We've a gap in next year's range: a boxed set of two robots and three little spacecraft, for children from three up. I need you to design one of the robots. It's a hand-posed mech suit in blue and grey, no batteries: a torso with a cockpit that opens, a circular saw on the right arm, a shield on the left, and two legs in big boots that a child walks along the floor. One of the spacecraft hides in the cockpit, and you should be able to glimpse it with the cockpit shut. That craft is settled: 60 to 70 mm long and 20 g. We'd make about 100,000 robots a year, and it's a cheap toy, so every piece and every second at the bench counts.

For the box, keep it under 185 mm tall, 160 mm wide with the arms hanging, and 160 g. It must stand by itself with the saw arm straight out, stride, crouch and sit, and hold the pose. A child should be able to set both legs to the same angle by feel. I'd like that still to be true after 5,000 moves of each joint. The cockpit stays shut when the toy is upside down, but a small finger opens it.

It has to pass EN 71-1 and ASTM F963: nothing sharp, and nothing comes off when a boot, the shield arm, the saw or the cockpit's cover is pulled with 90 N. A 15 N push at the end of a limb or of the open cover mustn't break anything, and it will fall off tables. We're a toy maker with our own moulding hall, toolroom, welding and printing stations and assembly benches. Outside we have the usual suppliers of springs, castings, pressings, turned parts, fasteners, rubber, textiles and electronics.

**Design reasoning**

**What the child does to it**

Three cases size the toy.
- Standing: the figure topples once its centre passes the toes, so that limits what the leg joints must hold.
- Pulling: 90 N on a boot, the shield arm, the saw or the canopy.
- Pushing: 15 N at a limb's end. At the sole that is 15 × 68.5 = 1,030 N mm about the hip. No hand-posed joint should hold that, so the joints must slip before anything breaks. Sideways they can't slip, and their bearings must take the same moment.

**1. How big a suit goes round a 70 mm craft**

The cockpit's opening is about 59 mm wide and 69 mm high. Boots and legs below it bring the figure to 165 mm. Filling the 185 mm limit with the same walls would scale the mass by (185/165)² = 1.26, from about 137 g to 172 g, which is too heavy. Walls are 1.8 mm in the front shell, 1.6 mm in the rear shell and mostly 1.5 mm elsewhere.

**2. A torso that closes on its own joints**

The torso splits into front and rear shells. Both shoulder pegs and the hip axle lie in half seats at the seam, so closing the shells fits all three at once. A left and right split would cut through the cockpit's opening, and flanged pegs could not enter its whole bores.

Five 2.3 × 8 screws go in from behind. Two stand by each shoulder, about 12 mm above and 15 mm below its axis, where a pull on the arm tries to open the seam. The fifth is below the hip axle. A 0.7 mm lip locates the shells.

**3. Arms that stay up**

A tight moulded peg is the cheapest brake, but 0.1 mm of moulding scatter can take all of a 0.1 mm interference. A rubber ring squeezed by 0.3 mm loses a third. So shoulders, elbows and knees are braked by greased O-rings, and the plastic and steel only carry load.

| Joint | Needed, N mm | Slips at, N mm (estimate) |
|---|---|---|
| Shoulder | under 12 (16 g, all taken at the saw, 73 mm out) | 40 |
| Elbow | under 5 (10.4 g at 43 mm) | 20 |
| Knee | 42 (1.34 N, all taken over the toe's tip, 31 mm ahead, on one leg); 48 with the craft | 60, scatter 39 to 89 |
| Hip | 63 (1.34 N, 47 mm ahead, crouched on one leg); 72 with the craft | 110 |

The shoulder ring sits on an 8.8 mm peg in an 11.2 mm seat, so its 1.5 mm cord is squeezed 20%. Elbows and knees use a 5 × 2 ring in the face of the inner link. The fork springs open a little and gives back part of the squeeze.

A 90 N pull on the shield arm bends the peg where it enters its bearing, behind the ring: 90 × 14.9 / 65 mm³ = 21 MPa. ABS bears about 42 MPa for a short load.

**4. Legs that step alike**

A ring like the shoulder's gives 40 N mm, less than the crouched hip needs, and it cannot be set by feel. The hips therefore click every 15°. Two sprung pawls at each end of one axle run in 24 teeth inside the thigh.

The axle is acetal, because its pawls flex at every step and rub on ABS. It passes through the whole pelvis and is wedged between the shells with 0.1 mm of grip. A 90 N pull on a boot gives 90 × 8.4 / 41 mm³ = 18 MPa just outside the square shank. A 15 N push sideways at the sole gives more, 1,030 / 34 mm³ = 30 MPa at the 7 mm journal, against a yield of about 60 MPa for acetal; the peak in the sharp corner beside it must still be worked out. A screw in each end keeps the leg on.

The hips swing 92° forward, enough to sit, and the knees bend 72.5°. The ankles are fixed, which saves two joints and keeps the knee over the boot.

**5. Knees and elbows with one pin**

All four hinges use the same 2.5 × 20 steel pin. Its knurl bites the inner cheek and its plain shank runs in the link between the cheeks. The far end is blind, so nothing shows outside. Moulded snap pivots would save the pins, but their cheeks would have to spread for assembly and then stay stiff enough to squeeze the rings.

**6. A saw that has to survive being pulled**

The wheel spins on a stud below a bracket, so a pull on it bends the bracket. With the bracket 4.6 mm deep, 90 N × 6.3 mm gives about 25 MPa beside the hub. Local corners may reach 38 MPa. The wrist wall is thickened and two ribs carry the load into the forearm's roof. The tooth points are blunted.

**7. A canopy that shows the craft and keeps it in**

Ten open windows show the craft. A clear moulding would need masking and paint to look grey. The canopy's own 3.5 mm bar is the hinge. It drops into notches in the front shell, and fingers of the rear shell close the way out, so there is no separate pin. A springy tongue under the top edge catches behind the rim, and a tab opens it.

**How the pieces are made**

- All 15 mouldings come from 13 injection moulds. At 100,000 a year nothing else makes such shapes as cheaply.
- Colour is moulded in: blue ABS for shells, forearms, saw and boots; grey ABS for canopy, upper arms, thighs and shins; dark acetal for the axle. Nothing is painted.
- The shells part at the seam. Forearms and boots draw through their open undersides. Upper arms, thighs and shins draw front to back and are cored from behind. Cross bores need slides.
- Shin and boot each serve both legs.
- Bought: 4 pins, 4 hinge rings, 2 shoulder rings, 5 torso screws and 3 flange screws. There are no cables or hoses.

**Order at the bench**

1. Hook the open canopy into the front shell.
2. Screw the saw wheel to its forearm.
3. Fit the rings to both upper arms, slide on the forearms and press in the pins.
4. Lay the arms and hip axle in the front shell, close with the rear shell and drive five screws.
5. Put a ring in each shin, slide on the thigh, press in the pin and snap on the boot.
6. Push the legs onto the axle and screw them on.

A leg comes off again with one screw, the torso opens with five. The pins and boots are not meant to come apart.

**Check against the brief**

- Height: met, 165 mm.
- Width with arms hanging: met, about 144 mm.
- Mass: met on estimate. The pieces add up to about 137 g, over my own 120 g budget but under 160 g.
- Craft: partly met. One up to about 67 mm stands upright under the latch. A 70 mm one must lean back behind the latch's tip; to be tested with the real craft. It can be glimpsed through the windows: met.
- Shield on the left: open. The forearm ends in an arched plate of only about 15 × 13 mm; the buyer must say whether that will do or a larger one is wanted.
- Standing with the saw out: met. The arm moves the centre at most 16 × 73 / 137 = 9 mm, to no more than about 15 mm ahead of the legs' axis; the toes reach 31 mm.
- Crouch and sit: met. Crouching moves the hips 17 × sin 72.5° = 16 mm back, and the heels reach 23 mm; sitting takes 90° of the hips' 92°, but the saw arm must first be raised to about level before the figure sits.
- Stride: to be tested. The front knee can bend to keep its boot flat, but with fixed ankles the rear boot tips onto its toe.
- Holding poses: met on estimate on both feet, with about 21 N mm at each knee, or 24 with the craft inside. On one foot, leaning right out over the toe, the loosest knees slip, at 39 against 42 N mm, or 48 with the craft. Before release their rings need more squeeze or less scatter.
- Legs alike by feel: met at the hips, by 15° clicks; the knees have none. Whether they need them too is a question for the buyer, not yet answered.
- 5,000 moves: to be tested.
- Cockpit shut upside down, opened by a finger: to be tested. About 8 N should push it shut; canopy and craft weigh 0.3 N.
- 90 N pulls: not met on estimate when a boot or the shield arm is pulled sideways; the rest to be tested. Worked stresses stay below 42 MPa with the limb in line with the pull, but the boot's snap hooks give way by about 0.3 mm of their 0.65 mm hold. Pulls across a limb bend it far more. Sideways at the sole, 90 × 68.5 / 34 mm³ gives about 180 MPa in the hip axle, where acetal yields at about 60. Sideways at the end of the straight shield arm, 90 × 58 / 65 mm³ gives about 80 MPa in its peg, where ABS bears 42. Before release the axle and pegs must be made stouter or given steel cores, until they bear these pulls. The model below still has the weaker ones. Pulls across the saw and canopy have yet to be calculated.
- 15 N pushes: not met on estimate by the open canopy pushed sideways; the rest to be tested. I estimate 35 MPa in its hinge and 45 to 55 MPa in small corners, above what ABS bears. This is the price of a hinge only 21 mm wide. Before release the hinge and its seats in the front shell must be made stouter, until the worked peak is below 42 MPa, and must pass this push. The model below still has the weaker hinge and seats. The other limbs slip first when pushed the way their joints turn; sideways pushes and end stops are to be tested.
- Sharp edges and falls: to be tested.
- Cost: not costed. Moulds, pieces and bench time must be priced before the moulds are ordered.

design.py (build123d, millimetres) builds the pieces and their assembly, and ends with product, the parts list, where each made piece names the folder of its shop programs. Its other words: bodies: what moves as one, the first standing still; joins: how the copies of a body hold; joints: a tree, each at 0 in the pose drawn; after: joints that move first; holds_by: the pair that keeps a setting, or hand, or load; lifted: off the floor for this move; stops: copies that meet at the end of a range; followers: pushed along until they touch; order: each copy with the way it comes from, and how far; show: about six seconds of the product at work; in_place: wound, tied or threaded where it sits; limbs: a latch, tab or flap that bends as part of its piece; carries: the load of its use; yearly: how many are made in a year; spec: the ratings, loads, sizes and flows of such a product; turn: leaves its place by turning. Part 1 of 2:

FILE: design.py
"""Hand-posed toy mech suit: a cockpit torso with a hinged canopy, a saw arm, a shield arm and two booted legs. Left and right are the robot's own."""

import math
from functools import cache

from build123d import *


# An outline is a list of corners; a third number bows the edge that ends at that corner outward by so much.
# Rows are (level, outline): depth from the parting plane, or height for pieces that are drawn upward.
FRONT, SIDE, PLAN = Plane.XZ, Plane.YZ, Plane.XY
BACK = Plane((0, 0, 0), x_dir=(-1, 0, 0), z_dir=(0, 1, 0))


def both(half, foot=0):
    """A symmetric outline from its one half, top to bottom; foot bows the bottom edge."""
    bows = [foot] + [p[2] if len(p) > 2 else 0 for p in half[:0:-1]]
    return half + [(-p[0], p[1], bow) for p, bow in zip(half[::-1], bows)]


def rect(u0, u1, v0, v1):
    return [(u0, v0), (u1, v0), (u1, v1), (u0, v1)]


def pairs(*outlines):
    """Each outline and its mirror image."""
    return [[(side * p[0], *p[1:]) for p in points] for points in outlines for side in (1, -1)]


# ---- Axes and pose
SHOULDER_X, SHOULDER_Z = 46.8, 127
SHOULDER_DROOP, SHOULDER_SWEEP = 5, 6
ELBOW_X, UPPER_ARM = 12.5, 30
SAW_REACH = 43
LEG_X, HIP_Z, KNEE_Z = 25, 68.5, 51.5
HINGE_DEPTH, HINGE_Z = 22.6, 75
LEFT, RIGHT = 1, -1
ARM_RAISED = {LEFT: 4, RIGHT: 62}
ELBOW_BENT = {LEFT: 87, RIGHT: 5}
ELBOW_RANGE, KNEE_RANGE, CANOPY_RANGE = 90, 72.5, 131.5
HIP_FORWARD, SEATED_ARM = 92, 25  # the saw is raised before the figure sits
HIP_BACK = 106

# ---- Moulding, fits and bought parts
DRAFT, RELIEF_DRAFT = 1, 0.7
TAPER, RELIEF_TAPER = math.tan(math.radians(DRAFT)), math.tan(math.radians(RELIEF_DRAFT))
WALL, TORSO_WALL, REAR_WALL, RIB = 1.5, 1.8, 1.6, 1.1
LINE_W, LINE_DEEP, RELIEF = 0.4, 0.3, 0.5
PLAY, LEAD = 0.2, 0.4  # on the diameter of a bearing and across a fork; lead-in chamfers
PIN_D, PIN_L, PIN_TIP, PIN_HEAD_D, PIN_HEAD_H = 2.5, 20, 0.5, 4, 0.7  # the headed pin of knees and elbows
KNURL_D, KNURL_L = 2.6, 3.5  # mean diameter of its straight knurl, whose crests are 2.75 across
PIN_HOLE, PIN_EYE = PIN_D + 0.05, PIN_D + PLAY  # the knurl bites into the fork, and the plain shank runs in the eye
PIN_SEAT, PIN_ROOM, PIN_WEB = 10.4, 0.6, 5.6  # the head's seat from the fork's middle, room beyond the tip, the solid web round the pin
BRAKE_BORE, BRAKE_CORD, KNEE_SQUEEZE, ELBOW_SQUEEZE = 5, 2, 0.6, 0.3  # the O-ring that brakes a knee (about 60 N mm) or an elbow (20 N mm); the fork springs open by part of the squeeze
FORK_RAMP = 0.9  # a fork's mouth is so much wider at each side, and eases the ring in
RING_BORE, RING_CORD, RING_SQUEEZE = 8.5, 1.5, 0.3  # the O-ring that brakes a shoulder (about 40 N mm)
SCREW_D, SCREW_L, FLANGE_SCREW_L, PILOT_D = 2.3, 8, 6, 1.8
HEAD_D, HEAD_H, FLANGE_HEAD_D = 4.4, 1.9, 7

# ---- Torso
SEAT = 21  # depth of the flat face that the canopy shuts on
CHEST_SEAM = both([(20.5, 160.5, 1.5), (42, 132, 4), (35, 99, 1.5), (15, 78.5)])
CHEST = [(0, CHEST_SEAM), (12, both([(20.5, 158.3, 1.2), (39, 133, 3), (32, 98.8, 1.2), (12.5, 79)])),
         (SEAT, both([(20.3, 155.5, 0.8), (33.5, 134, 1.7), (26.8, 98.6, 0.6), (9, 79.5)]))]
SPINE = [(0, CHEST_SEAM), (14, both([(19.5, 157.3, 1.2), (37.5, 132.5, 3), (30.5, 100, 1.2), (12, 81)])),
         (26, both([(16, 150, 0.8), (27, 132, 1.5), (22, 104, 0.6), (9, 89)]))]
SHOULDER = [(28.5, 20, 23), (36, 18.5, 21.8), (44.5, 12, 17.3)]  # x, depth, half height
SHOULDER_SEAM = both([(29, 149.8), (36, 148.8), (44.5, 144.3), (44.5, 109.7), (36, 105.2)])
FLANK = [(0, both([(42.3, 113), (39, 101), (32, 96.5)])), (10, both([(38.5, 110), (36, 100.5), (30, 97)])), (18.5, both([(31.3, 106), (29.8, 99.5), (26, 97.8)]))]
WAIST = [(0, both([(31, 98), (34.7, 95), (32, 89.5), (25.2, 81), (13.5, 79)])), (9, both([(29, 97), (32.3, 94), (29.5, 89.5), (23.5, 82.7), (13, 80.3)])),
         (18.5, both([(23.5, 95.5), (25.3, 93.5), (22, 89.5), (17, 83.8), (12, 82)]))]
ROOF = [(0, both([(17.3, 162.4, 0.9), (19.8, 160.3), (19.8, 150)])), (12, both([(17, 160.3, 0.9), (19.4, 158), (19.4, 150.3)])),
        (19.5, both([(16.3, 157.7, 0.8), (18.6, 155.8), (18.6, 150.5)]))]
CREST = [(0, both([(6.7, 164.8, 0.2), (8, 162.8), (8, 162)])), (4.5, both([(5.8, 164.2, 0.2), (7.2, 162.5), (7.2, 162.1)]))]
SCOOP_BACKING = [(5, both([(12.5, 164), (12.5, 160.8)], -0.3)), (8.5, both([(13, 164), (13, 158.5)], -0.3)), (19, both([(13.3, 164), (13.3, 158.2)], -0.3))]  # keeps the wall under the scoop
ROOF_SCOOP = [(9.5, both([(10, 161.9, 0.3), (11.3, 161), (10, 160.3)], -0.3)), (19, both([(10.3, 162.3, 0.3), (11.8, 161), (10.3, 160)], -0.3))]
VENT = [(0, [(35.7, 153), (41.3, 150.3), (43, 145.3), (39.5, 141.5), (30, 141.5), (30, 149)]),
        (5.5, [(35.7, 152.4), (40.8, 149.9), (42.4, 145.4), (39.5, 142.2), (30.8, 142.2), (30.8, 149)])]
VENT_FIELD = [(35.6, 151.8), (40.3, 149.5), (41.6, 145.7), (39, 146.6), (33.3, 149.6)]
VENT_SLATS, VENT_SLAT, VENT_STEP = 4, [(35.7, 151.4), (36.4, 151), (35.4, 149), (34.7, 149.4)], (1.4, -0.75)
ROOF_TAB = [(0, [(12.8, 162.2), (13.3, 163.3), (16.8, 162.9), (17, 162)]), (3.5, [(13, 162.25), (13.5, 162.9), (16.6, 162.5), (16.8, 162.05)])]
SHOULDER_RIM = [(42.7, 14.3, 18.9), (44.4, 12.9, 18)]
DUMMY_SCREW, DUMMY_SCREW_R = (33.9, 138.3), 1.1  # on the left of the chest only
WAISTBAND = [(0, both([(14.8, 86), (14.8, 72.5), (11.8, 70.7)])), (SEAT, both([(14.3, 83.5), (14.3, 72.8), (11.5, 71.1)]))]  # the knee meets it at both ends of the hip's swing
REAR_BAND = [WAISTBAND[0], (12, both([(14.1, 83.3), (14.1, 72.9), (11.4, 71.3)]))]
HIP_X = 15.1
HIP_DISC = [(0, both([(HIP_X, 78), (HIP_X, 59.3)])), (6.5, both([(14.95, 77.5), (14.95, 61.7)])), (9.5, both([(14.9, 75), (14.9, 66)]))]
HIP_TEETH, HIP_TOOTH_PITCH, HIP_RING_R = 7, 1.9, 9
PELVIS_SEAM = both([(12.4, 79), (12.4, 56), (6, 51)])
PELVIS = [(0, PELVIS_SEAM), (SEAT, both([(12, 78.5), (12, 57.5), (5.7, 53.2)]))]
RUMP = [(0, PELVIS_SEAM), (10, both([(12.2, 78.7), (12.2, 57), (5.8, 52.2)])), (15, both([(9.5, 78.5), (9.5, 59), (5, 55)]))]
KEEL = [(0, both([(6.2, 52), (4.3, 49)])), (1.5, both([(6.1, 52.1), (4.25, 49.05)])), (9, both([(5.6, 52.9), (4, 51.2)]))]
PELVIS_PLATE = [(SEAT, both([(11.7, 69.7), (11.7, 57.7), (5.5, 53.5)])), (25, both([(7.7, 66.2), (7.7, 56.8), (4.6, 54.2)]))]
PELVIS_PLATE_ROOM = [(18, both([(9.8, 67.8), (9.8, 58.7), (4.8, 55.4)])), (23.2, both([(6.7, 65), (6.7, 57.6), (4, 55.8)]))]
PELVIS_PAD = [(25, both([(3.6, 64), (5, 54.8)])), (28.5, both([(2.2, 62.8), (3.6, 55.1)]))]
PELVIS_PAD_FACE = [(-24, 65), (-25.7, 65), (-28.5, 54), (-24, 54)]  # its lower edge stops the open canopy
BADGE_Z, BADGE_R = 72.6, 3.6
SHOULDER_POCKET, POCKET_FLOOR = [(39.4, 135.5), (43, 135.7), (43, 125.7), (39.4, 127.3)], 7
SHOULDER_SLOTS = [[(43.3, 139.6), (37.6, 140.1), (36.7, 138.5), (43.3, 138.2)], [(43.3, 143), (41.1, 143.3), (40.2, 142), (43.3, 141.5)]]
SHOULDER_PLATE = [(43.2, 124.5), (37.3, 124.1), (36.1, 117.4), (35.1, 117.1), (34.7, 111.8), (42.2, 115.5)]
CHEST_PANELS = [(6.5, [(21.8, 157.2), (23.2, 160.5), (29.5, 156), (25, 154.8)]),
                (10.5, [(30.1, 151.6), (29.8, 146.3), (31.6, 143.8), (35, 143.8), (33, 152.5)])]  # depth of the ledge, outline
FLANK_SLOTS, FLANK_SLOT, FLANK_STEP = 4, [(38.1, 108.3), (36.8, 107.9), (35.4, 101.7), (36.7, 102.2)], (-2.05, -0.65)
WAIST_PAD, WAIST_FRAME = [(28.1, 90.4), (23.3, 91), (17.8, 84), (23, 84.6)], 0.8
WAIST_PLATE = [(31.3, 94.6), (26.2, 94.9), (24.6, 92.3)]
WAIST_STRAP, STRAP_DEPTH = [(31.6, 90.4), (29.3, 90.1), (23.9, 83.9), (26.5, 83.4)], 7
HIP_GROOVES = [rect(12.6, 15.4, 67.1, 67.8), rect(12.6, 15.4, 65, 65.6)]
BACK_PLATE = [(26, both([(13, 147), (22, 131), (18, 106), (7, 93)])), (26.4, both([(12.3, 146), (21, 130.8), (17, 106.4), (6.5, 94)]))]
BACK_SLOTS, BACK_SLOT, BACK_STEP = 5, [(2, 134), (15, 136), (15, 133.5), (2, 131.5)], (0, -5)
SEAT_BACK = [both([(6, 120), (9, 116), (9, 103), (6, 99)]), both([(1.5, 134), (6, 137), (14, 137), (14, 134.5), (6.5, 134.5), (2, 131.5)])]
FLOOR_Z = 82  # the ledge that the spacecraft stands on
LIP_IN, LIP_W, LIP_H, LIP_PLAY = 1, 0.55, 0.7, 0.1
SCREWS = [(33, 140.5, 3), (-33, 140.5, 3), (32, 113, 3), (-32, 113, 3), (0, 59, 14)]  # x, z, depth at which the bosses meet
BOSS_D, WELL_D, WELL_BOSS_D, NEST, WELL_FLOOR = 4.6, 5, 7.4, 1.2, 1.8
PEG_D, PEG_L, PEG_BORE, PEG_FLANGE_D, PEG_FLANGE_T, PEG_NOSE = 8.8, 9.2, 3.8, 11.2, 1.6, 2.2
COLLAR_D, COLLAR_GAP, RING_X, RING_FLOOR = 14.6, 0.3, 1.1, 2.4  # the last three inward from the arm's hub
RING_SEAT_R, RING_MOUTH = PEG_D / 2 + RING_CORD - RING_SQUEEZE, 25  # the seat flares at the seam by this angle
BEARING_RIB = {"front": rect(37, 39.4, 120, 134.8), "rear": rect(38.7, 40.3, 120, 134.8)}
KEY_SEAT = rect(11.1, 13.6, HIP_Z - 5.5, HIP_Z + 5.5)  # the block that grips a key of the hip axle

# ---- Canopy
CANOPY_BACK = SEAT + 0.05
CANOPY_RIM = both([(19.8, 154.6, 0.8), (32.8, 133.8, 1.7), (26.1, 98.8, 0.6), (8.2, 80.2, 0.3)])
CANOPY_SIDES = [(20, both([(22, 158, 0.8), (35.3, 134.5, 1.7), (28.3, 98.5, 0.6), (8.5, 77, 0.3)])),
                (32, both([(12.3, 154, 0.5), (23.8, 131, 1.6), (19, 98.5, 0.6), (4, 81, 0.3)])),
                (43, both([(3, 149, 0.1), (11.3, 127.6, 1), (8.6, 98, 0.5), (2.5, 89, 0.2)]))]
CANOPY_PROFILE = [(-10, 162), (-22.8, 156), (-41, 127.7, 3), (-38.5, 98, 0.5), (-26.3, 82.3, 0.3), (-24.8, 78), (-10, 76)]
BAY_DEEP = 1.1
BAY_LIP, BAY_BEVEL = (16.5, -28.5, 92), 0.9  # the frame's edge beside the lowest side bay, where the flank is steepest, and the bevel that blunts it
BAYS = [both([(11.3, 150, 0.6), (16.9, 152.4), (13.3, 129)]), both([(13, 126.6), (11.3, 99.3)]), both([(10.4, 96.8), (6.8, 83.6, 0.2)]),
        *pairs([(19.7, 151.8), (30.2, 134.7, 1.2), (15.8, 130)], [(29.3, 131.9), (23.4, 100, 0.5), (13.6, 99.4), (15.2, 127.1)], [(22.3, 97.7), (9.6, 85.4), (12.8, 96.8)])]
WINDOWS = [both([(11.9, 142.8), (12.9, 141.8), (10.2, 132.2)]), both([(6.9, 119.8), (9.6, 116.6), (8.9, 104.1)]),
           *pairs([(19.7, 149.8), (20.3, 149.7), (28.9, 135.1, 1), (16.4, 131)], [(26.9, 125.6), (17.3, 123.2), (17.3, 121), (26.7, 123.4)],
                  [(25, 119.4), (17.1, 117.2), (17, 115), (24.8, 117.2)], [(23, 112.9), (16.7, 111.2), (16.3, 104.6), (17.5, 104.6), (19.8, 109.7), (22.8, 110.7)])]
CANOPY_PADS = [both([(17.5, 153.3), (12.2, 147.3)], -0.7), both([(3.1, 144.4), (4.8, 145.9), (9, 145.8), (10.4, 143.5)]),
               both([(2.5, 94.8), (3.4, 97.3), (5.7, 97.3), (3.8, 91.1), (1.8, 91.1), (0.8, 87.1)]), both([(4.4, 121.2), (5.2, 120.3)]),
               *pairs([(25, 106.1), (21.3, 105.6), (19.7, 99.5), (23.8, 99.5), (24.2, 101.6), (21.9, 101.5), (22.1, 102.6), (24.4, 102.8)], [(9.9, 92.6), (6.9, 91.3, 0.3), (4.9, 83), (7.2, 83)])]
CANOPY_TEETH, CANOPY_TOOTH, CANOPY_TOOTH_STEP = 3, [(19.6, 94.4), (17.6, 96.2), (16, 94.4), (17.9, 92.7)], (-2.9, -3)
CANOPY_RAIL, RAIL_W = [(18.2, 97.2), (10.5, 88.8)], 0.7
CANOPY_LINES = pairs([(13.1, 130.9), (5.4, 130.9), (3.1, 129.9), (3.1, 129.1)], [(3.2, 126.5), (3.2, 123.7), (1.8, 121.4)], [(3.6, 103.6), (3.6, 101.5), (7.3, 100.3), (11.1, 100.3)])
BROW_LINES = pairs([(8.4, 154.6), (8.4, 152.4), (12.3, 151.4)]) + [[(-7.9, 152.3), (-1.9, 152.4), (-1.2, 151.7), (1.2, 151.7), (1.9, 152.4), (7.9, 152.3)]]
BOLT_X, BOLT_Z, BOLT_D, BOLT_DEPTH, BOLT_BAR_W, BOLT_TURN = 9.8, 123.3, 4.4, 39.2, 1.2, 48
TAB = [(CANOPY_BACK + 0.5, both([(5, 156.5), (5, 154.4)])), (26, both([(4.8, 156.3), (4.8, 154.5)])), (26.5, both([(4.3, 155.9), (4.3, 154.8)]))]
COCKPIT_RIM, CANOPY_SILL = 3.2, 82.3
LATCH_Z, LATCH_W, LATCH_T, LATCH_ROOT, LATCH_BEND, BEAD = 150.9, 13, 1.1, 24.3, 3.2, 0.85
LATCH_CATCH, LATCH_TIP, KEEPER_Z, KEEPER_HALF, RIM_Z = 11, 8.4, 151.2, 7, 152.1
LATCH_LEAD = 1.5  # the lead-in falls so far from the bead to the nose, which passes clear under the cockpit's rim
LOCATOR, LOCATOR_TIP = [(13.8, 151.5), (17.9, 151.1), (18.8, 150.1), (18.3, 147.2), (16.5, 147.2), (16.5, 149.6), (13.8, 149.8)], 18.4
BAR_HALF, BAR_D, STUB_X = 7.5, 3.5, 10.3
LUG_T, LUG = 1.4, [(-CANOPY_BACK, 81), (-25, 81), (-24.9, 78), (-23.9, 75.4), (-21.4, 75.4)]
HINGE_WEB = [(-21.2, 81), (-24.6, 81), (-23.6, HINGE_Z), (-21.4, HINGE_Z)]
NOTCH_R, NOTCH_X, LIP_Z = (BAR_D + PLAY) / 2, (BAR_HALF + 0.3, STUB_X + 0.3), HINGE_Z - 0.5
CHEEK_DEPTH, BACKREST_DEPTH = 26.4, 17.2
HINGE_CHEEK = [(SEAT - 1, [(7.6, 77.5), (11.6, 82.3), (14.1, 82.3), (14.1, 72.8), (11.8, 71.4), (11.3, 69), (7.6, 69)]),
               (CHEEK_DEPTH, [(7.7, 77.4), (11.7, 82.2), (14, 82.2), (14, 72.9), (11.8, 71.6), (11.2, 71.4), (7.7, 71.4)])]
FINGER = [(8, HINGE_Z + NOTCH_R), (11.4, HINGE_Z + NOTCH_R), (11.4, 79.1), (9.2, 79.1), (8, 77.7)]  # of the rear shell: it shuts the way by which a stub goes in
HINGE_GAP = both([(NOTCH_X[0], 79.9), (NOTCH_X[0], 70), (5.4, 70), (5.4, 73)])

# ---- Upper arm, about the shoulder's axis, x outward
SHOULDER_RING = [(0, 9.6, 13.7), (2, 8.9, 13), (4.2, 7.8, 11.7)]
SHOULDER_CAP = [(3.5, 7.8, 11.7), (6, 6.5, 9.8), (8.3, 4.7, 6.9), (10, 2.1, 3)]
CAP_LINE = [(4.7, 12), (4.7, -3.6)]
KNUCKLE_HALF, KNUCKLE_R = 5.5, 5.5
ARM_DEPTH, ARM_CREASE = 7.3, -13.7
ARM_LEAN = (ARM_DEPTH - KNUCKLE_R) / (UPPER_ARM + ARM_CREASE + 0.5)
ARM_BAR = [(1, 0.8, 9.2, 4, 1, 1.2), (-4, 0.7, 12.5, 5.7, 1.2, 1.8), (ARM_CREASE, 0.7, ELBOW_X + KNUCKLE_HALF, ARM_DEPTH, 4.6, 2),
           (-22.1, ELBOW_X - KNUCKLE_HALF, ELBOW_X + KNUCKLE_HALF, 7, 1.5, 1.5), (-39, ELBOW_X - KNUCKLE_HALF, ELBOW_X + KNUCKLE_HALF, 7, 1.2, 1.2)]  # z, x from, x to, depth, chamfers
TOE_L, TOE_FACE, TOE_T = 8, 1, 3  # stops the straight elbow
ARM_ROOMS = [[(2.5, [(2.9, 7.4), (5.4, 5.8), (7.6, 1), (8, -3), (3, -8)]), (5.4, [(3, 4.1), (4.3, 3.2), (5.4, 0.5), (5.4, -2), (3.1, -4.5)])],
             [(2.5, [(8, -1), (16.2, -14), (16.2, -26.8), (10.8, -26.8), (8.8, -21.6), (3, -12.8), (3.1, -4)]),
              (5, [(7.2, -7), (14.5, -14.3), (14.8, -20.6), (11, -20.6), (8.9, -18.6), (5, -12.3), (4.5, -8)])]]
ARM_PAD = [(-1.2, [(7.6, -2), (12.8, -11.2), (5.7, -11.2), (2.7, -6)]), (1, [(7, -4), (10.2, -9.5), (7, -9.5), (4.8, -6)])]
ARM_FACE = Plane((0, -5, 0), x_dir=(1, 0, 0), z_dir=(0, -1, (ARM_BAR[2][3] - ARM_BAR[1][3]) / (ARM_BAR[1][0] - ARM_CREASE)))
ARM_RIVET, RIVET_D = (7.1, -6.6), 1.4
ARM_DIMPLES, ARM_DIMPLE, ARM_DIMPLE_STEP, DIMPLE_FLOOR = 2, [(2.6, -10), (3.6, -10.8), (3.3, -12), (2.3, -11.2)], (1.2, -2.3), 4.2

# ---- Forearms, about the elbow's axis, pointing to -y; profiles are (half width, z)
FOREARM_BASE, FOREARM_FACE = -11, -28
FOREARM_BODY = ([(10.8, FOREARM_BASE), (10.5, 0.8), (6.3, 4.8)], -25, -7)
WRIST_FRAME = ([(11.8, FOREARM_BASE), (11.5, 1.6), (7.4, 5.2)], FOREARM_FACE, -23.5)
FORE_FRAME = ([(11.4, FOREARM_BASE), (11.1, 2.2), (7.8, 5.3), (5.6, 12.2)], -22.2, -18.7)
ELBOW_FRAME = ([(11.6, FOREARM_BASE), (11.3, 2), (8.2, 6), (6, 12.5)], -10.4, -6.7)
BARREL_R, BARREL_Z, BARREL_TIP, BARREL_BAND = 5.7, 4.7, -26.8, -12
FOREARM_CHEEK = [(FOREARM_BASE, 5.3, 11.9, -9, 7.6), (2.5, 5.4, 11.6, -8.8, 7.3), (5.2, 5.5, 11.5, -8.7, 4)]  # z, x from, x to, y from, y to
SIDE_PLATES = [[(FOREARM_BASE, 8.7, 12.4, -17, 5.8), (3.5, 9, 12.1, -15.5, 5.5), (7.3, 9.1, 11.9, -8, 5), (8.5, 9.8, 11, -5, 4)],
               [(FOREARM_BASE, 11, 13.3, -14, 4.5), (4, 11, 13, -9, 4.1), (5, 11, 12.4, -7.5, 3.1)],
               [(FOREARM_BASE, 11, 14.2, -4, 3.2), (-7.2, 11, 14.1, -3.8, 3), (-6.5, 11, 13.5, -3, 2.4)],
               [(FOREARM_BASE, 10, 13, -23, -17.5), (-9.8, 10, 12.9, -22.9, -17.6), (-9, 10, 11.8, -22.5, -18)]]
FOREARM_ROOM = [(-12, -9.5, 9.5, -26.7, -7.2), (0.3, -9.2, 9.2, -26.45, -7.45), (3.2, -5.4, 5.4, -26.3, -7.6)]
BARREL_ROOM = [(1, -4.2, 4.2, -25.1, -7.8), (6, -4, 4, -24.9, -8), (8.6, -1.7, 1.7, -24.6, -8.4)]
CHEEK_ROOM = [(-12, 7.25, 10.7, -15.3, 6.1), (1.8, 7.5, 10.3, -10.4, 5.7), (3.2, 7.6, 10.2, -9.8, 4.4)]
ELBOW_RAMP = 4.8  # where the fork's mouth begins
FRAME_NOTCH = [(2.5, 5.2, 1.3), (-5.2, -2.5, 1.3)]  # x from, x to, length
GILLS, GILL, GILL_STEP, GILL_FLOOR = 3, rect(9.2, 10.6, -21.4, -20.9), (0, 0.95), 3.2
BARREL_MARK = both([(0.25, -22.6), (0.25, -24), (1.3, -24.8), (1, -25.2), (0.1, -24.6)])
ARCH = [(-0.5, both([(7.2, -4.6, 6.5), (7.5, -12)])), (1.3, both([(5.8, -4.9, 5.3), (6.1, -12)]))]
ARCH_SLOT = rect(2.8, 3.6, -6, 3)
LOBE_R, LOBE_Z = 5.6, 10.3
BRACKET = [(-2.9, both([(7, -27), (7, -28.2), (5.9, -29.6), (3.2, -SAW_REACH)])), (1.7, both([(6, -27), (6, -28), (4.9, -29.4), (2.2, -SAW_REACH)]))]
BRACKET_BLEND = [(1.2, -5.4, 5.4, -30.2, -27), (2.6, -5, 5, -27.9, -27)]
WRIST_PAD = [(-8, -7.4, 7.4, -27, -26.3), (-5, -7.5, 7.5, -27, -25.6), (1.5, -7.6, 7.6, -27, -25.4), (3.6, -5.6, 5.6, -27, -25.3)]
WRIST_RIB = [(-9, 4.4, 5.7, -27, -24.5), (0.5, 4.25, 5.85, -27, -11), (3.8, 4.2, 5.9, -27, -10.9)]
SAW_Z, HUB_D, HUB_TOP, HUB_FOOT, HUB_DIMPLE = -11.8, 7.4, 2.1, -4.9, 2.8
STUD_D, STUD_END, HAUNCH = 4.6, -9.2, 2

# ---- Saw wheel
SAW_R, SAW_RIM_H, SAW_TEETH, GULLET = 14.4, 6.5, 12, 2.6
SAW_CROWN, SAW_DISH = (10.3, 8.6), (5, 6.7)
GULLET_ANGLE, SWIRL_ANGLE, SWIRL_R, SWIRL_FLOOR = 13, 58, 8, 7.2

# ---- Hip axle and its click pawls
AXLE_D, AXLE_SQUARE, JOURNAL_D = 7.6, 8, 7
AXLE_HEAD = [(18.7, 4.7), (22.8, 4.3)]  # x, radius
KEY_X, KEY_HALF, KEY_GRIP = (11.3, HIP_X - TORSO_WALL - PLAY), 6, 0.1  # the keys wedge into seats that are so much lower
SPIGOT_D, SPIGOT_SEAT, AXLE_PILOT_L = 5.2, (5.3, 7), 12.5
AXLE_END = LEG_X + SPIGOT_SEAT[1] + PLAY  # the screw seats on the axle and leaves the thigh free
AXLE_POCKETS, AXLE_POCKET_FLOOR = [rect(0.7, KEY_X[0], -2.1, 2.1), rect(KEY_X[1] + 0.2, 18, -1.3, 1.3)], 1.5
CLICKS, CLICK_R, CLICK_DEEP, CLICK_FLANK, CLICK_W = 24, 8.45, 0.6, 35, 3.6  # a click each 15 degrees, which slips at about 110 N mm
PAWL_PRELOAD, PAWL_BLUNT, PAWL_BEND = 0.2, 0.15, 3.6
PAWL_ROOT, PAWL_NOSE, PAWL_TIP = 6.2, 17, 19.8
PAWL_POST = [(3.6, 3), (6.9, 3), (6.9, 4.3), (PAWL_ROOT, 4.8), (PAWL_ROOT, 5.3), (6.9, 6), (6.9, 7.7), (4.6, 7.7), (3.6, 6.4)]
PAWL_LEAF = [(5, 2.5, 5.8, 7.9), (7, 2.5, 5.8, 7.9), (15.6, 1.7, 6.5, 7.9)]  # x, half width, inner and outer radius
PAWL_SLOTS, PAWL_SLOT_HALF = [rect(12.3, 17, 5.5, 8.4), rect(9.5, 17, -9.3, -5.5)], 2.3  # in the shells
GATE_STUB = rect(-1, 1, 3, 9)  # keeps the gate away from journals, keys and pawls

# ---- Thigh, about the leg's middle, x outward
THIGH_IN, THIGH_BOTTOM = -8.2, 54
HIP_BARREL = [(THIGH_IN, 9.6), (-7.4, 10.1), (-3.4, 10.1), (-3.2, 10.7), (3.7, 10.7), (5, 9.2), (7.5, 8.4), (9.1, 4.5), (9.2, 3)]  # x, radius
THIGH = [(0, rect(-8, 7.8, THIGH_BOTTOM, 68)), (7.6, rect(-7.8, 7.6, 54.2, 67.8)), (9.7, rect(-6.9, 4.6, 54.3, 67.6))]
THIGH_WINDOW, WINDOW_HALF = (-6.4, -2.1), 4.8
THIGH_LINES = [[(-6.5, 61.3), (3.5, 61.3)], [(-4.2, 61.3), (-5, 53.5)], [(6.8, 67), (3.5, 65.4), (3.5, 59.8), (7.3, 58.3)]]
BARREL_LINES = [[(-1.5, 80), (-1.5, 75.2)], [(2.2, 80), (2.2, 71), (4.4, 67.8)], [(-1.9, 66.1), (3.2, 66.1)], [(4.4, 79), (4.4, 72)]]
THIGH_ROOM = [(3, [(0.4, 76.7), (3, 76.7), (5, 73.5), (5.1, 61), (0.4, 61)]), (6.5, [(0.5, 73.8), (2.6, 73.8), (4.8, 71), (4.9, 61.1), (0.5, 61.1)]),
              (8, [(0.6, 70.5), (2.4, 70.5), (3.6, 69.5), (3.7, 61.15), (0.6, 61.15)])]
TONGUE_HALF, TONGUE_R, KNEE_R, KNEE_ROOF = 3.3, 6, 6.6, 58.5
KNEE_CHEEK = [(0, [(3, 60.4), (7.9, 60.4), (10, 58.3), (12.1, 48.7), (11.3, 45.8), (9.3, 44), (3, 44)]),
              (2.5, [(3, 60.2), (7.7, 60.2), (9.8, 58.2), (11.8, 48.8), (11, 46), (9.2, 44.2), (3, 44.2)]),
              (4.2, [(3, 60), (7.4, 60), (8.8, 58), (10.1, 49), (9.7, 46.5), (8.7, 44.4), (3, 44.4)]),
              (7, [(3, 59.8), (6.6, 59.8), (7.4, 57.8), (8.6, 49.3), (8.4, 47), (7.8, 44.6), (3, 44.6)])]
CHEEK_POCKETS = [[(4.8, [(4.9, 57.4), (7.1, 57.4), (7.6, KNEE_Z + PIN_WEB / 2), (4.9, KNEE_Z + PIN_WEB / 2)])],
                 [(2.6, [(5.3, KNEE_Z - PIN_WEB / 2), (8.6, KNEE_Z - PIN_WEB / 2), (8.2, 47), (5.3, 47)])]]
CHEEK_BACK, KNEE_RAMP = 4.1, KNEE_Z - 4.2
PIN_BOSS = [(9, 0), (9, 3.5), (12.1, 2.9), (12.1, 0)]  # x, radius
CHEEK_PAD = [(0, [(9.5, 57.7), (10.6, 57.4), (11.2, 55.1), (9.5, 55.1)]), (2, [(9.5, 57.6), (10.4, 57.3), (11, 55.2), (9.5, 55.2)])]

# ---- Shin
SHIN_FOOT, SHIN_HALF, SHIN_DEPTH, FOOT_DRAFT = 27.5, 8.9, 11.2, 0.2
SHIN = [(0, both([(7.2, 51.8), (7.4, 50.3), (8.3, 50.2), (SHIN_HALF, 33), (SHIN_HALF, SHIN_FOOT)])),
        (12, both([(7, 51.6), (7.2, 50.1), (8.1, 50), (8.7, 33), (8.7, SHIN_FOOT + FOOT_DRAFT)]))]
SHIN_FACE = [(-SHIN_DEPTH, 27), (-SHIN_DEPTH, 33), (-9.1, 49.9), (-8.4, 50.4), (-8.3, 52)]
SHIN_RIDGE = [(8.7, both([(4.9, 48.6), (2.6, 34)])), (10.8, both([(3.6, 47.8), (2, 34.4)]))]
SHIN_LINES = pairs([(5.5, 49.3), (6.6, 37.2), (8.2, 36.2)])
SHIN_TAB = [(0, both([(9.6, 44.1), (9.6, 42.4), (8.3, 41.8)])), (3.5, both([(9.4, 44), (9.4, 42.6), (8.2, 42)]))]
KNEE_CAP = [(9.9, both([(3.35, 59), (3.7, 48.9)])), (10.8, both([(3.1, 58.8), (3.6, 49)])), (11.4, both([(2.4, 57.8), (3.1, 49.3)]))]
KNEE_CAP_ROOT = [(8, both([(3.75, 51.9), (3.85, 48.7)])), (10, both([(3.65, 51.8), (3.75, 48.8)]))]
CAP_RIVET_Z, KNEE_CLEAR = 51, KNEE_R + 0.4
TONGUE_POCKET, TONGUE_WEB = [(-8.5, 53.2), (-8.5, 56.8), (-4.6, 56.2), (-5.9, 53.2)], 2.6
TONGUE_SLOT = both([(0.6, 48.6), (0.7, 47.4), (1.5, 46.1), (1.5, 44.4)])
CALF_T = 2.5  # the shelf that stops the bent knee
SOCKET_FLOOR = 17.4
HOOK_X, HOOK_T, HOOK_ROOT_T, HOOK_HALF, HOOK_Z, HOOK_BARB, HOOK_TIP = 6.2, 1.3, 2, 5.5, SOCKET_FLOOR - 0.25, 0.75, 2.6

# ---- Boot, drawn upward from its open sole
BOOT = [(0, both([(16, 20, 3.3), (19.6, 12), (20, -8), (16, -17.5)], 4)), (15, both([(15.5, 19.3, 3), (18.8, 11.5), (19.2, -7), (15.8, -15.5)], 4)),
        (28, both([(14.2, 17.5, 2.5), (16.8, 10.5), (17.1, -4), (14.7, -10.3)], 3.8)), (37.8, both([(12.6, 15.3, 2), (14.3, 9.5), (14.6, -1), (13, -4.7)], 2.8))]
BOOT_EDGE = 0.8
TOE_CAP = [(13, 19.5, 16.3), (28.3, 11.7, 10)]  # depth, height, half width
TOE_NOSE = [(30, 9.7, 8.1), (30.9, 6.5, 5.3), (31.3, 2.5, 2)]
TOE_ROOM = [(13, 17.8, 14.6), (27.6, 10.3, 8.6), (29.2, 7, 5.4)]
TOE_RIBS = [both([(0.8, -19.5), (1.5, -20.5), (1, -27.5)]), *pairs([(7, -19.8), (9.5, -20.3), (6.2, -27.3), (4.7, -27.5)])]
TOE_STUD = [(0, [(12.5, -19.5), (14.6, -20), (11.4, -27), (9.5, -26.5)]), (2.8, [(12.5, -20), (14.2, -20.4), (11.1, -26.5), (9.5, -26.2)])]
INSTEP_RIBS = [both([(1, 19.3), (1.9, 16.2)]), *pairs([(2.3, 28.7), (4, 28.2), (4.2, 21.3), (6.8, 19.3), (2.4, 21)])]
LADDER = [[(10.7, 34.3), (12.9, 32), (13.1, 30), (10.8, 30)], [(10.8, 29.3), (13.2, 29.3), (13.5, 27.3), (10.9, 27.3)], [(10.9, 26.6), (13.6, 26.6), (13.8, 24.5), (11.1, 24.5)],
          [(11.1, 23.8), (13.9, 23.8), (14.2, 21.5), (11.2, 21.5)], [(11.3, 20.8), (14.3, 20.8), (14.6, 18.2), (11.6, 16.2)]]
INSTEP_RELIEF = 0.35  # the instep's ribs run out downward and its recesses upward, so that the cavity draws
BOOT_SIDE_PLATE = [(15.5, 18, 18.85, -4, 8), (23, 17.4, 18.55, -3, 7.8), (29, 16, 17.3, -1.5, 7.6)]
SOCKET_PLAY, SOCKET_HOLE = 0.15, (6.3, 6.6)
SOCKET_NOTCH = both([(9.4, 40), (9.2, 29.7)], -2)
WELL_HALF = (7.3, 10.5)
FLOOR_RIBS = [rect(-1.8, 1.8, 8.6, 9.4), *pairs([(3, 7), (4.6, 7), (4.6, 9.4), (3.3, 11), (2.4, 11), (3.1, 9.2)])]  # under the socket's floor, at both ends of its opening


# ---- Shared features
def normals_of(points):
    """An outline's corners, and the outward normal of the edge that ends at each."""
    corners = [Vector(p[0], p[1]) for p in points]
    edges = list(zip(corners[-1:] + corners, corners))
    turn = Vector(0, 0, math.copysign(1, sum(a.cross(b).Z for a, b in edges)))
    return corners, [(b - a).normalized().cross(turn) for a, b in edges]


def grown(points, by):
    """An outline moved outward, by one size, or at each corner by a size for each of its two edges."""
    corners, normals = normals_of(points)
    by = by if isinstance(by, list) else [(by, by)] * len(points)
    moved = [c + (a + b) * ((j + k) / 2 / (1 + a.dot(b))) + (a - b) * ((j - k) / 2 / max(1 - a.dot(b), 0.5))
             for c, a, b, (j, k) in zip(corners, normals, normals[1:] + normals[:1], by)]
    return [(m.X, m.Y, *p[2:]) for m, p in zip(moved, points)]


def repeated(points, count, step):
    return [[(p[0] + k * step[0], p[1] + k * step[1], *p[2:]) for p in points] for k in range(count)]


def strip(line, width=LINE_W):
    """The outline of a panel line."""
    corners = [Vector(*p) for p in line]
    normals = [(b - a).normalized().cross(Vector(0, 0, 1)) for a, b in zip(corners, corners[1:])]
    mitres = [(a + b) * (width / 2 / (1 + a.dot(b))) for a, b in zip(normals[:1] + normals, normals + normals[-1:])]
    return [((c + m * way).X, (c + m * way).Y) for way in (1, -1) for c, m in list(zip(corners, mitres))[::way]]


def polar(radius, angle, centre=(0, 0)):
    return centre[0] + radius * math.cos(math.radians(angle)), centre[1] + radius * math.sin(math.radians(angle))


def wire(points):
    corners, normals = normals_of(points)
    return Wire([Edge.make_three_point_arc(a, (a + b) / 2 + n * p[2], b) if len(p) > 2 and p[2] else Edge.make_line(a, b)
                 for a, b, n, p in zip(corners[-1:] + corners, corners, normals, points)])


def prism(points, start, end, plane=FRONT):
    return Solid.extrude(Face(plane.offset(start) * wire(points)), plane.z_dir * (end - start))


def turned(points, plane, axis):
    return Solid.revolve(Face(plane * wire(points)), 360, axis)


def hull(rows, grow=0, plane=FRONT, smooth=False):
    """A loft through rows. grow thickens or thins it square to its skin; its first row stays in its plane."""
    sections = []
    for k, (level, points) in enumerate(rows):
        (low, before), (high, after) = rows[max(k - 1, 0)], rows[min(k + 1, len(rows) - 1)]
        normals, rise = normals_of(points)[1], grow * k / (len(rows) - 1)
        slopes = [[(Vector(*q[:2]) - Vector(*p[:2])).dot(n) / (high - low) for n in edges] for p, q, *edges in zip(before, after, normals, normals[1:] + normals[:1])]
        sections.append(plane.offset(level + rise) * wire(grown(points, [[grow * math.hypot(1, s) + rise * s for s in pair] for pair in slopes])))
    return Solid.make_loft(sections, ruled=not smooth)


def drafted(points, start, end, plane=FRONT, way=-1):
    """A prism that narrows (or with way=1 widens) from start to end by the draft."""
    return hull(sorted([(start, points), (end, grown(points, way * TAPER * abs(end - start)))], key=lambda row: row[0]), plane=plane)


def twin(rows):
    """Rows for both sides of the parting plane."""
    return [(-level, points) for level, points in rows[:0:-1]] + rows


def core_of(points, depth, way=-1):
    """A prism to both sides of the parting plane, drafted away from it."""
    return hull(twin([(0, points), (depth, grown(points, way * TAPER * depth))]))


def block(rows, grow=0):
    """A loft upward through rectangles (z, x from, x to, y from, y to)."""
    return hull([(z, rect(*sides)) for z, *sides in rows], grow, PLAN)


def ovals(rows, grow=0, smooth=True):
    """A loft along x through half ellipses (x, depth, half height) in front of y = 0, with drafted ends."""
    sections = []
    for k, (x, depth, half) in enumerate(rows):
        along = k / (len(rows) - 1)
        arc = Edge.make_ellipse(half + 1.1 * grow, depth + 1.1 * grow, start_angle=0, end_angle=180)
        plane = Plane((x + grow * along, 0, 0), x_dir=(0, 0, 1), z_dir=(1, 1.5 * TAPER * (1 - 2 * along), 0))
        sections.append(plane * Wire([arc, Edge.make_line(arc @ 1, arc @ 0)]))
    return Solid.make_loft(sections, ruled=not smooth)


def punch(points, span, way=1, plane=FRONT):
    """A lightly drafted prism that has the outline's size halfway along its span; way=1 widens it outward."""
    change = way * RELIEF_TAPER * (span[1] - span[0]) / 2
    return hull([(span[0], grown(points, -change)), (span[1], grown(points, change))], plane=plane)


def raised(skin, outlines, span, plane=FRONT):
    """Pads whose tops lie on skin."""
    return [pad for points in outlines for pad in (punch(points, span, -1, plane) & skin).solids()]


def sunk(skin, outlines, span, plane=FRONT):
    """Cutters for recesses whose floors lie on skin."""
    return [cutter for points in outlines for cutter in (punch(points, span, 1, plane) - skin).solids()]


def mirrored(solids, plane=SIDE):
    return [*solids, *(solid.mirror(plane) for solid in solids)]


def rod(d, start, end, at=(0, 0), plane=SIDE, d_end=None):
    """A round pin or core square to the plane."""
    foot = plane.offset(start).shift_origin(plane.offset(start).from_local_coords((*at, 0)))
    return Solid.make_cone(d / 2, d_end / 2, end - start, foot) if d_end else Solid.make_cylinder(d / 2, end - start, foot)


def rivet(at, depth, plane=FRONT):
    """A dummy rivet head on a face that looks forward."""
    return rod(RIVET_D + 0.6, depth - 0.3, depth + 0.4, at, plane, RIVET_D / 3)


def pin_bore():
    """Cutter along x for a fork: a well that sinks the pin's head, a lead-in, and a hole that ends blind in the far cheek."""
    hole, well, end = PIN_HOLE / 2, (PIN_HEAD_D + PLAY) / 2, PIN_L - PIN_SEAT + PIN_ROOM
    return turned([(-15, 0), (-15, well + 0.08), (-PIN_SEAT, well), (-PIN_SEAT, hole + 0.3), (0.3 - PIN_SEAT, hole), (end, hole), (end, 0)], FRONT, Axis.X)


def pin_eye(half, squeeze, end):
    """Cutter along x for the link that turns in a fork: the brake ring's snug seat in the face at -half, a lead-in, and the running bore."""
    eye, seat, floor = PIN_EYE / 2, BRAKE_BORE / 2 + BRAKE_CORD, BRAKE_CORD - squeeze - PLAY - half
    return turned([(-half - 0.3, 0), (-half - 0.3, seat + 0.3), (0.3 - half, seat), (floor, seat - 0.02), (floor, eye + LEAD), (floor + LEAD, eye), (end, eye), (end, 0)], FRONT, Axis.X)


def shoulder_place(side):
    return Pos(side * SHOULDER_X, -0.4, SHOULDER_Z) * Rot(Z=-side * SHOULDER_SWEEP) * Rot(Y=side * SHOULDER_DROOP)


# ---- Torso
@cache
def shoulder_skin(grow=0):
    return Pos(Z=SHOULDER_Z) * ovals(SHOULDER, grow)


@cache
def torso_skin(half, grow=0):
    """The solid body of the front or rear half, lying in front of y = 0."""
    front = half == "front"
    with BuildPart() as skin:
        add(hull(CHEST if front else SPINE, grow, smooth=True))
        add(mirrored([shoulder_skin(grow)]))
        add(mirrored([hull(VENT, grow)]))
        add(hull(FLANK, grow, smooth=True))
        add(hull(WAIST, grow))
        add(hull(ROOF if front else ROOF[:2], grow, smooth=True))
        add(hull(WAISTBAND if front else REAR_BAND, grow))
        add(hull(HIP_DISC, grow))
        add(hull(PELVIS if front else RUMP, grow))
    return skin.part.solid()


def seam(inset):
    """The torso's outline at the seam, so far inside the skin."""
    outlines = [CHEST_SEAM, SHOULDER_SEAM, *pairs(VENT[0][1]), *(rows[0][1] for rows in (FLANK, WAIST, ROOF, WAISTBAND, HIP_DISC, PELVIS))]
    with BuildSketch(FRONT) as sketch:
        for points in outlines:
            face = Face(wire(grown(points, -inset)))
            add(face if face.normal_at().Z > 0 else -face)
    return Face(sketch.sketch.face().outer_wire())


def rebate():
    return Solid.extrude(seam(LIP_IN - LIP_PLAY), (0, -LIP_H - LIP_PLAY, 0))


def torso_trim():
    """What both halves carry along the seam: crest, keel and the serrated hip rings.
    These teeth lie along the pull; the radial ones that the pawls click in are in the thighs, where a slide can form them"""
    teeth = []
    for k in range(HIP_TEETH):
        z = (k - HIP_TEETH // 2 + 0.5) * HIP_TOOTH_PITCH
        tooth = [(HIP_X - 0.6, HIP_Z + z - 0.9), (HIP_X + 0.5, HIP_Z + z - 0.2), (HIP_X + 0.5, HIP_Z + z + 0.2), (HIP_X - 0.6, HIP_Z + z + 0.9)]
        teeth.append(drafted(tooth, 0, math.sqrt(HIP_RING_R**2 - (abs(z) + 1) ** 2)))
    return [hull(CREST), hull(KEEL), *mirrored([*teeth, hull(ROOF_TAB), Pos(Z=SHOULDER_Z) * ovals(SHOULDER_RIM)])]


def vent_slats():
    field = prism(VENT_FIELD, VENT[1][0] - LINE_DEEP, 9)
    return mirrored([field.fuse(*(prism(points, VENT[1][0] - 2 * LINE_DEEP, 8) for points in repeated(VENT_SLAT, VENT_SLATS, VENT_STEP)))])


def inner_ribs(half):
    """The shoulders' inner bearing ribs, the seats of the hip axle's keys and the cockpit's floor."""
    return [drafted(points, -1, 28, way=1) for points in (*pairs(BEARING_RIB[half], KEY_SEAT), rect(-30, 30, FLOOR_Z - RIB, FLOOR_Z))]


def shoulder_bearing():
    """Cutters for a peg and its O-ring. The screws squeeze the ring as they close the shells; its seat flares at the seam, so that it lies in freely and is not pinched."""
    bore, flange, end = (PEG_D + PLAY) / 2, PEG_FLANGE_D / 2 + 0.3, -PEG_L - PEG_FLANGE_T - PEG_NOSE - 1
    journal = turned([(2, 0), (2, bore), (-PEG_L, bore), (-PEG_L, flange), (end, flange), (end, 0)], FRONT, Axis.X)
    y, z = polar(RING_SEAT_R, 90 - RING_MOUTH)
    mouth, bow = RING_SEAT_R**2 / z - 0.1, RING_SEAT_R - y
    seat = prism([(y, z), (y, -z, bow), (0.4, -mouth), (-0.2, -mouth), (-y, -z), (-y, z, bow), (-0.2, mouth), (0.4, mouth)], -5, 1, SIDE)
    floor = Pos(SHOULDER_X, 0, SHOULDER_Z) * Rot(Y=SHOULDER_DROOP) * core_of(rect(-RING_FLOOR, 5, -9, 9), 9)
    lead = prism([(-COLLAR_GAP - LEAD, 0.4), (1, 3.5), (1, -2.7)], -9, 9, PLAN)
    place = shoulder_place(LEFT)
    return [journal.moved(place), (seat.moved(place) & floor).solid(), lead.moved(place)]


def axle_seats():
    """Cutters for the hip axle. Its shank and keys wedge in between drafted faces, without play; the pawls pass freely."""
    half = (AXLE_SQUARE - KEY_GRIP) / 2
    shank = core_of(rect(-17, 17, -half, half), (AXLE_SQUARE + PLAY) / 2)
    key = core_of(rect(KEY_X[0] - 1, KEY_X[1] + PLAY, -half, half), KEY_HALF + PLAY)
    mouth = prism([(0, -half - LEAD), (2 * LEAD, LEAD - half), (2 * LEAD, half - LEAD), (0, half + LEAD), (-2 * LEAD, half - LEAD), (-2 * LEAD, LEAD - half)], -17, 17, SIDE)
    slots = [core_of(points, PAWL_SLOT_HALF) for points in PAWL_SLOTS]
    return [Pos(Z=HIP_Z) * cutter for cutter in (shank, mouth, *mirrored([key, *slots]))]


def bearings():
    return [*mirrored(shoulder_bearing()), *axle_seats()]


def collars(plane, start=-4, end=-COLLAR_GAP):
    """The collars that house the shoulders' O-rings, square to the axes: the halves on the plane's outer side."""
    collar = rod(COLLAR_D, start, end).moved(shoulder_place(LEFT)) & prism(rect(-60, 60, 0, 200), 0, 9, plane)
    return mirrored(collar.solids())


def stub_pockets():
    """Cutters from behind for the round seats behind the hinge's lips, and for the rear shell's fingers."""
    floor, lip = HINGE_Z - NOTCH_R, -HINGE_DEPTH - math.sqrt(NOTCH_R**2 - (HINGE_Z - LIP_Z) ** 2)
    seat = prism([(1 - BACKREST_DEPTH, floor - 0.1), (1 - BACKREST_DEPTH, LIP_Z + 0.1), (lip, LIP_Z), (-HINGE_DEPTH, floor, 0.36)], NOTCH_X[0] - 0.5, NOTCH_X[1], SIDE)
    guide = hull([(BACKREST_DEPTH - 1, grown(FINGER, 0.7)), (SEAT - 1, grown(FINGER, 0.25)), (CHEEK_DEPTH + 0.2, grown(FINGER, PLAY / 2))])
    return mirrored([seat, guide])

def make_front_shell():
    with BuildPart() as room:
        add(torso_skin("front", -TORSO_WALL))
        add(hull(PELVIS_PLATE_ROOM))
        add([hull(SCOOP_BACKING), *(drafted(points, BACKREST_DEPTH, SEAT, way=1) for points in pairs(rect(NOTCH_X[0] + 0.1, 13.2, LIP_Z - 0.5, HINGE_Z + NOTCH_R)))], mode=Mode.SUBTRACT)
        add([*inner_ribs("front"), drafted(rect(-RIB / 2, RIB / 2, RIM_Z + 0.3, 170), LATCH_CATCH + 0.5, 22, way=1)], mode=Mode.SUBTRACT)
        add([drafted(grown(points, 1.3), POCKET_FLOOR - 1.5, 22, way=1) for points in pairs(SHOULDER_POCKET)], mode=Mode.SUBTRACT)
        add([rod(BOSS_D, depth, 28, (x, z), FRONT, BOSS_D + 1) for x, z, depth in SCREWS], mode=Mode.SUBTRACT)
    with BuildPart() as shell:
        add(torso_skin("front"))
        add([*torso_trim(), *collars(FRONT)])
        add([hull(PELVIS_PLATE), hull(PELVIS_PAD) & prism(PELVIS_PAD_FACE, -9, 9, SIDE)])
        add(mirrored([hull(HINGE_CHEEK)]))
        add(rod(2 * BADGE_R, SEAT - 0.2, SEAT + 0.5, (0, BADGE_Z), FRONT, 2 * BADGE_R - 1.2))
        add(rod(BADGE_R, SEAT + 0.2, SEAT + 2, (0, BADGE_Z), FRONT), mode=Mode.SUBTRACT)

        # Armour detail
        span = (0.3, SEAT + 1)
        add(mirrored(raised(shoulder_skin(RELIEF), [SHOULDER_PLATE], span)))
        add(mirrored(sunk(shoulder_skin(-RELIEF), SHOULDER_SLOTS, span)), mode=Mode.SUBTRACT)
        for ledge, points in CHEST_PANELS:
            add(mirrored(sunk(hull(CHEST, -LINE_DEEP, smooth=True), [points], (ledge, SEAT))), mode=Mode.SUBTRACT)
        add(mirrored(sunk(hull(FLANK, -LINE_DEEP, smooth=True), repeated(FLANK_SLOT, FLANK_SLOTS, FLANK_STEP), span)), mode=Mode.SUBTRACT)
        add(mirrored(raised(hull(WAIST, RELIEF), [WAIST_PAD, WAIST_PLATE], span)))
        add(mirrored(raised(hull(WAIST, RELIEF), [WAIST_STRAP], (0.3, STRAP_DEPTH))))
        add(mirrored(sunk(hull(WAIST, -0.1), [grown(WAIST_PAD, -WAIST_FRAME)], span)), mode=Mode.SUBTRACT)
        add(mirrored(sunk(hull(HIP_DISC, -LINE_DEEP), HIP_GROOVES, (8, 11))), mode=Mode.SUBTRACT)
        halves = [[polar(DUMMY_SCREW_R, start + 40 * k, DUMMY_SCREW) for k in range(5)] for start in (10, 190)]
        add(raised(hull(CHEST, LINE_DEEP, smooth=True), halves, (14, SEAT - 0.1)))
        add([*vent_slats(), hull(ROOF_SCOOP)], mode=Mode.SUBTRACT)
        add([drafted(points, 20, POCKET_FLOOR) for points in pairs(SHOULDER_POCKET)], mode=Mode.SUBTRACT)

        # The room inside, the cockpit's opening and the rebate for the rear shell's lip
        add(room.part, mode=Mode.SUBTRACT)
        add(prism(grown(CANOPY_RIM, -COCKPIT_RIM), SEAT - TORSO_WALL - 0.5, 22), mode=Mode.SUBTRACT)
        add(rebate(), mode=Mode.SUBTRACT)
        add(bearings(), mode=Mode.SUBTRACT)
        for x, z, depth in SCREWS:
            add(rod(PILOT_D + 0.15, depth - 1, depth + SCREW_L + 1.5, (x, z), FRONT, PILOT_D - 0.15), mode=Mode.SUBTRACT)

        # The latch's keeper, which follows the canopy's swing
        keeper = [(1 - SEAT, RIM_Z), (-LATCH_CATCH, KEEPER_Z), (-LATCH_CATCH, RIM_Z + 0.7), (1 - SEAT, RIM_Z + 1.3)]
        add(prism(keeper, -LATCH_W, LATCH_W, SIDE) & drafted(rect(-KEEPER_HALF, KEEPER_HALF, 140, 160), SEAT, LATCH_CATCH - 1))

        # Canopy hinge: a gap for the bar and lugs; each stub goes in over a lip and drops into a seat that carries it right beside its lug
        add(prism(HINGE_GAP, BACKREST_DEPTH - 1, CHEEK_DEPTH + 1), mode=Mode.SUBTRACT)
        notch, flared = (rect(-half, half, LIP_Z - drop, FINGER[-1][1] - 0.5) for half, drop in ((NOTCH_X[1], 0), (NOTCH_X[1] + 0.8, 0.1)))
        add(hull([(HINGE_DEPTH - NOTCH_R, notch), (HINGE_DEPTH + NOTCH_R, grown(notch, 0.03)), (CHEEK_DEPTH + 0.1, flared)]), mode=Mode.SUBTRACT)
        add(prism(rect(-NOTCH_X[1], NOTCH_X[1], HINGE_Z + 1, LIP_Z + BAR_D + 0.3), HINGE_DEPTH - NOTCH_R, CHEEK_DEPTH + 1), mode=Mode.SUBTRACT)
        add(stub_pockets(), mode=Mode.SUBTRACT)
    return shell.part


def make_rear_shell():
    back = SPINE[-1][0]
    with BuildPart() as room:
        add(torso_skin("rear", -REAR_WALL))
        add(inner_ribs("rear"), mode=Mode.SUBTRACT)
        add([prism(points, back - REAR_WALL - RELIEF, back) for points in SEAT_BACK], mode=Mode.SUBTRACT)
    with BuildPart() as shell:
        add(torso_skin("rear"))
        add([*torso_trim(), hull(BACK_PLATE)])
        add([prism(points, back - 0.1, 30) for points in pairs(*repeated(BACK_SLOT, BACK_SLOTS, BACK_STEP))], mode=Mode.SUBTRACT)
        add(vent_slats(), mode=Mode.SUBTRACT)
        bosses = [rod(WELL_BOSS_D, -depth - NEST, back, (x, z), FRONT, WELL_BOSS_D + 0.8) for x, z, depth in SCREWS]
        finger = hull([(0.1 - CHEEK_DEPTH, grown(FINGER, -0.3)), (0.5 - CHEEK_DEPTH, FINGER), (16, grown(FINGER, 0.45))])
        root = drafted(rect(FINGER[3][0], FINGER[2][0], FINGER[2][1] - 1, FLOOR_Z - 0.5), 0, 16, way=1)
        for post in (*bosses, *mirrored([finger + root])):
            add(post & prism(rect(-50, 50, 0, 200), -30, 0))
            room.part -= post
        add(room.part, mode=Mode.SUBTRACT)
        extrude(seam(LIP_IN) - seam(LIP_IN + LIP_W), LIP_H, dir=(0, 1, 0))
        mirror(about=FRONT, mode=Mode.REPLACE)
        add(collars(BACK, -3.4))
        add(bearings(), mode=Mode.SUBTRACT)
        for x, z, depth in SCREWS:
            add([rod(BOSS_D + 2 * PLAY, depth, depth + NEST + 1, (x, z), FRONT), rod(SCREW_D + 0.3, depth - 3, depth + 1, (x, z), FRONT),
                 rod(WELL_D, WELL_FLOOR - depth, 30, (-x, z), BACK, WELL_D + 0.9)], mode=Mode.SUBTRACT)
    return shell.part


# ---- Canopy
@cache
def canopy_skin(grow=0):
    return (hull(CANOPY_SIDES, grow, smooth=True) & prism(grown(CANOPY_PROFILE, grow), -40, 40, SIDE)).solid()


def canopy_inside():
    """What bounds the features on the canopy's back: the middle of its wall, and the cockpit behind it."""
    return canopy_skin(-BAY_DEEP - WALL / 2) + prism(CANOPY_RIM, 0, SEAT + 1)


def make_canopy():
    pads = CANOPY_PADS + pairs(*repeated(CANOPY_TOOTH, CANOPY_TEETH, CANOPY_TOOTH_STEP))
    span = (CANOPY_BACK + 0.3, 42)
    with BuildPart() as canopy:
        add(canopy_skin())
        add(drafted(CANOPY_RIM, CANOPY_BACK, 45), mode=Mode.INTERSECT)

        # Nine bays between the frame's bars, with their pads, panel lines and dummy bolts
        add(sunk(canopy_skin(-BAY_DEEP), BAYS, span), mode=Mode.SUBTRACT)
        chamfer([canopy.edges().sort_by_distance(lip)[0] for [lip] in pairs([BAY_LIP])], BAY_BEVEL)
        add(raised(canopy_skin(RELIEF - BAY_DEEP), pads, span))
        add(raised(canopy_skin(RELIEF + LINE_DEEP - BAY_DEEP), pairs(strip(CANOPY_RAIL, RAIL_W)), span))
        add(sunk(canopy_skin(-BAY_DEEP - LINE_DEEP), map(strip, CANOPY_LINES), (35, 42)), mode=Mode.SUBTRACT)
        add(sunk(canopy_skin(-LINE_DEEP), map(strip, BROW_LINES), (22, 29)), mode=Mode.SUBTRACT)
        bolt = (BOLT_X, BOLT_Z)
        wing = strip([polar(end * (BOLT_D / 2 - 0.2), BOLT_TURN, bolt) for end in (1, -1)], BOLT_BAR_W)
        add(mirrored([rod(BOLT_D, BOLT_DEPTH - 0.3, BOLT_DEPTH + 1, bolt, FRONT, BOLT_D - 1.6), drafted(wing, BOLT_DEPTH - 0.2, BOLT_DEPTH + 1.3), rivet(bolt, BOLT_DEPTH + 1.2)]))
        add(hull(TAB))
        add(canopy_skin(-BAY_DEEP - WALL) - drafted(rect(-15, 15, 70, CANOPY_SILL), 19, 30, way=1), mode=Mode.SUBTRACT)
        add([punch(points, (SEAT, 42)) for points in WINDOWS], mode=Mode.SUBTRACT)

        # Hinge: a bar on two lugs and a web; its ends are the stubs, with no step
        bar = both([(STUB_X - LEAD, BAR_D / 2), (STUB_X, BAR_D / 2 - LEAD), (STUB_X, 0)])
        add(Pos(0, -HINGE_DEPTH, HINGE_Z) * turned(bar, FRONT, Axis.X))
        add(mirrored([(prism(LUG, 0, 9, SIDE) & Pos(Y=-HINGE_DEPTH) * core_of(rect(BAR_HALF - LUG_T - 0.1, BAR_HALF - 0.1, 70, 90), 3)).solid()]))
        add(prism(HINGE_WEB, 1 - BAR_HALF, BAR_HALF - 1, SIDE))

        # A springy tongue whose bead catches behind the cockpit's keeper; it tapers from a stout root, and bears a child's push either way
        catch, bead, under = -LATCH_CATCH, LATCH_Z + BEAD, LATCH_Z - LATCH_T
        tongue = [(-LATCH_ROOT - 2, bead + 0.15), (-CANOPY_BACK, bead + 0.05), (catch - 3, LATCH_Z + 0.1), (catch - 0.6, LATCH_Z + 0.05), (catch + 0.9, bead), (catch + 1.2, bead),
                  (-LATCH_TIP, bead - LATCH_LEAD), (-LATCH_TIP - 0.3, under), (-LATCH_ROOT - 0.5, under - 0.25), (-LATCH_ROOT - 4, under - 1.8)]
        add(prism(tongue, -LATCH_W, LATCH_W, SIDE) & drafted(rect(-LATCH_W / 2, LATCH_W / 2, 140, 160), LATCH_ROOT + 4, LATCH_TIP - 1) & canopy_inside())

        # Two ribs enter the top corners of the cockpit's opening and locate the shut canopy sideways
        locator = hull([(LOCATOR_TIP, grown(LOCATOR, -LEAD)), (LOCATOR_TIP + 0.8, grown(LOCATOR, -0.03)), (SEAT + 10, grown(LOCATOR, 0.12))])
        add(mirrored((locator & canopy_inside()).solids()))
    return canopy.part


# ---- Arms
def cored(rows):
    """The rows of a pocket, led out through the back with draft."""
    level, mouth = rows[0]
    return [(-12, grown(mouth, (12 + level) * TAPER)), *rows]


def elbow_eye():
    return Pos(ELBOW_X, 0, -UPPER_ARM) * pin_eye(KNUCKLE_HALF, ELBOW_SQUEEZE, KNUCKLE_HALF + 1)
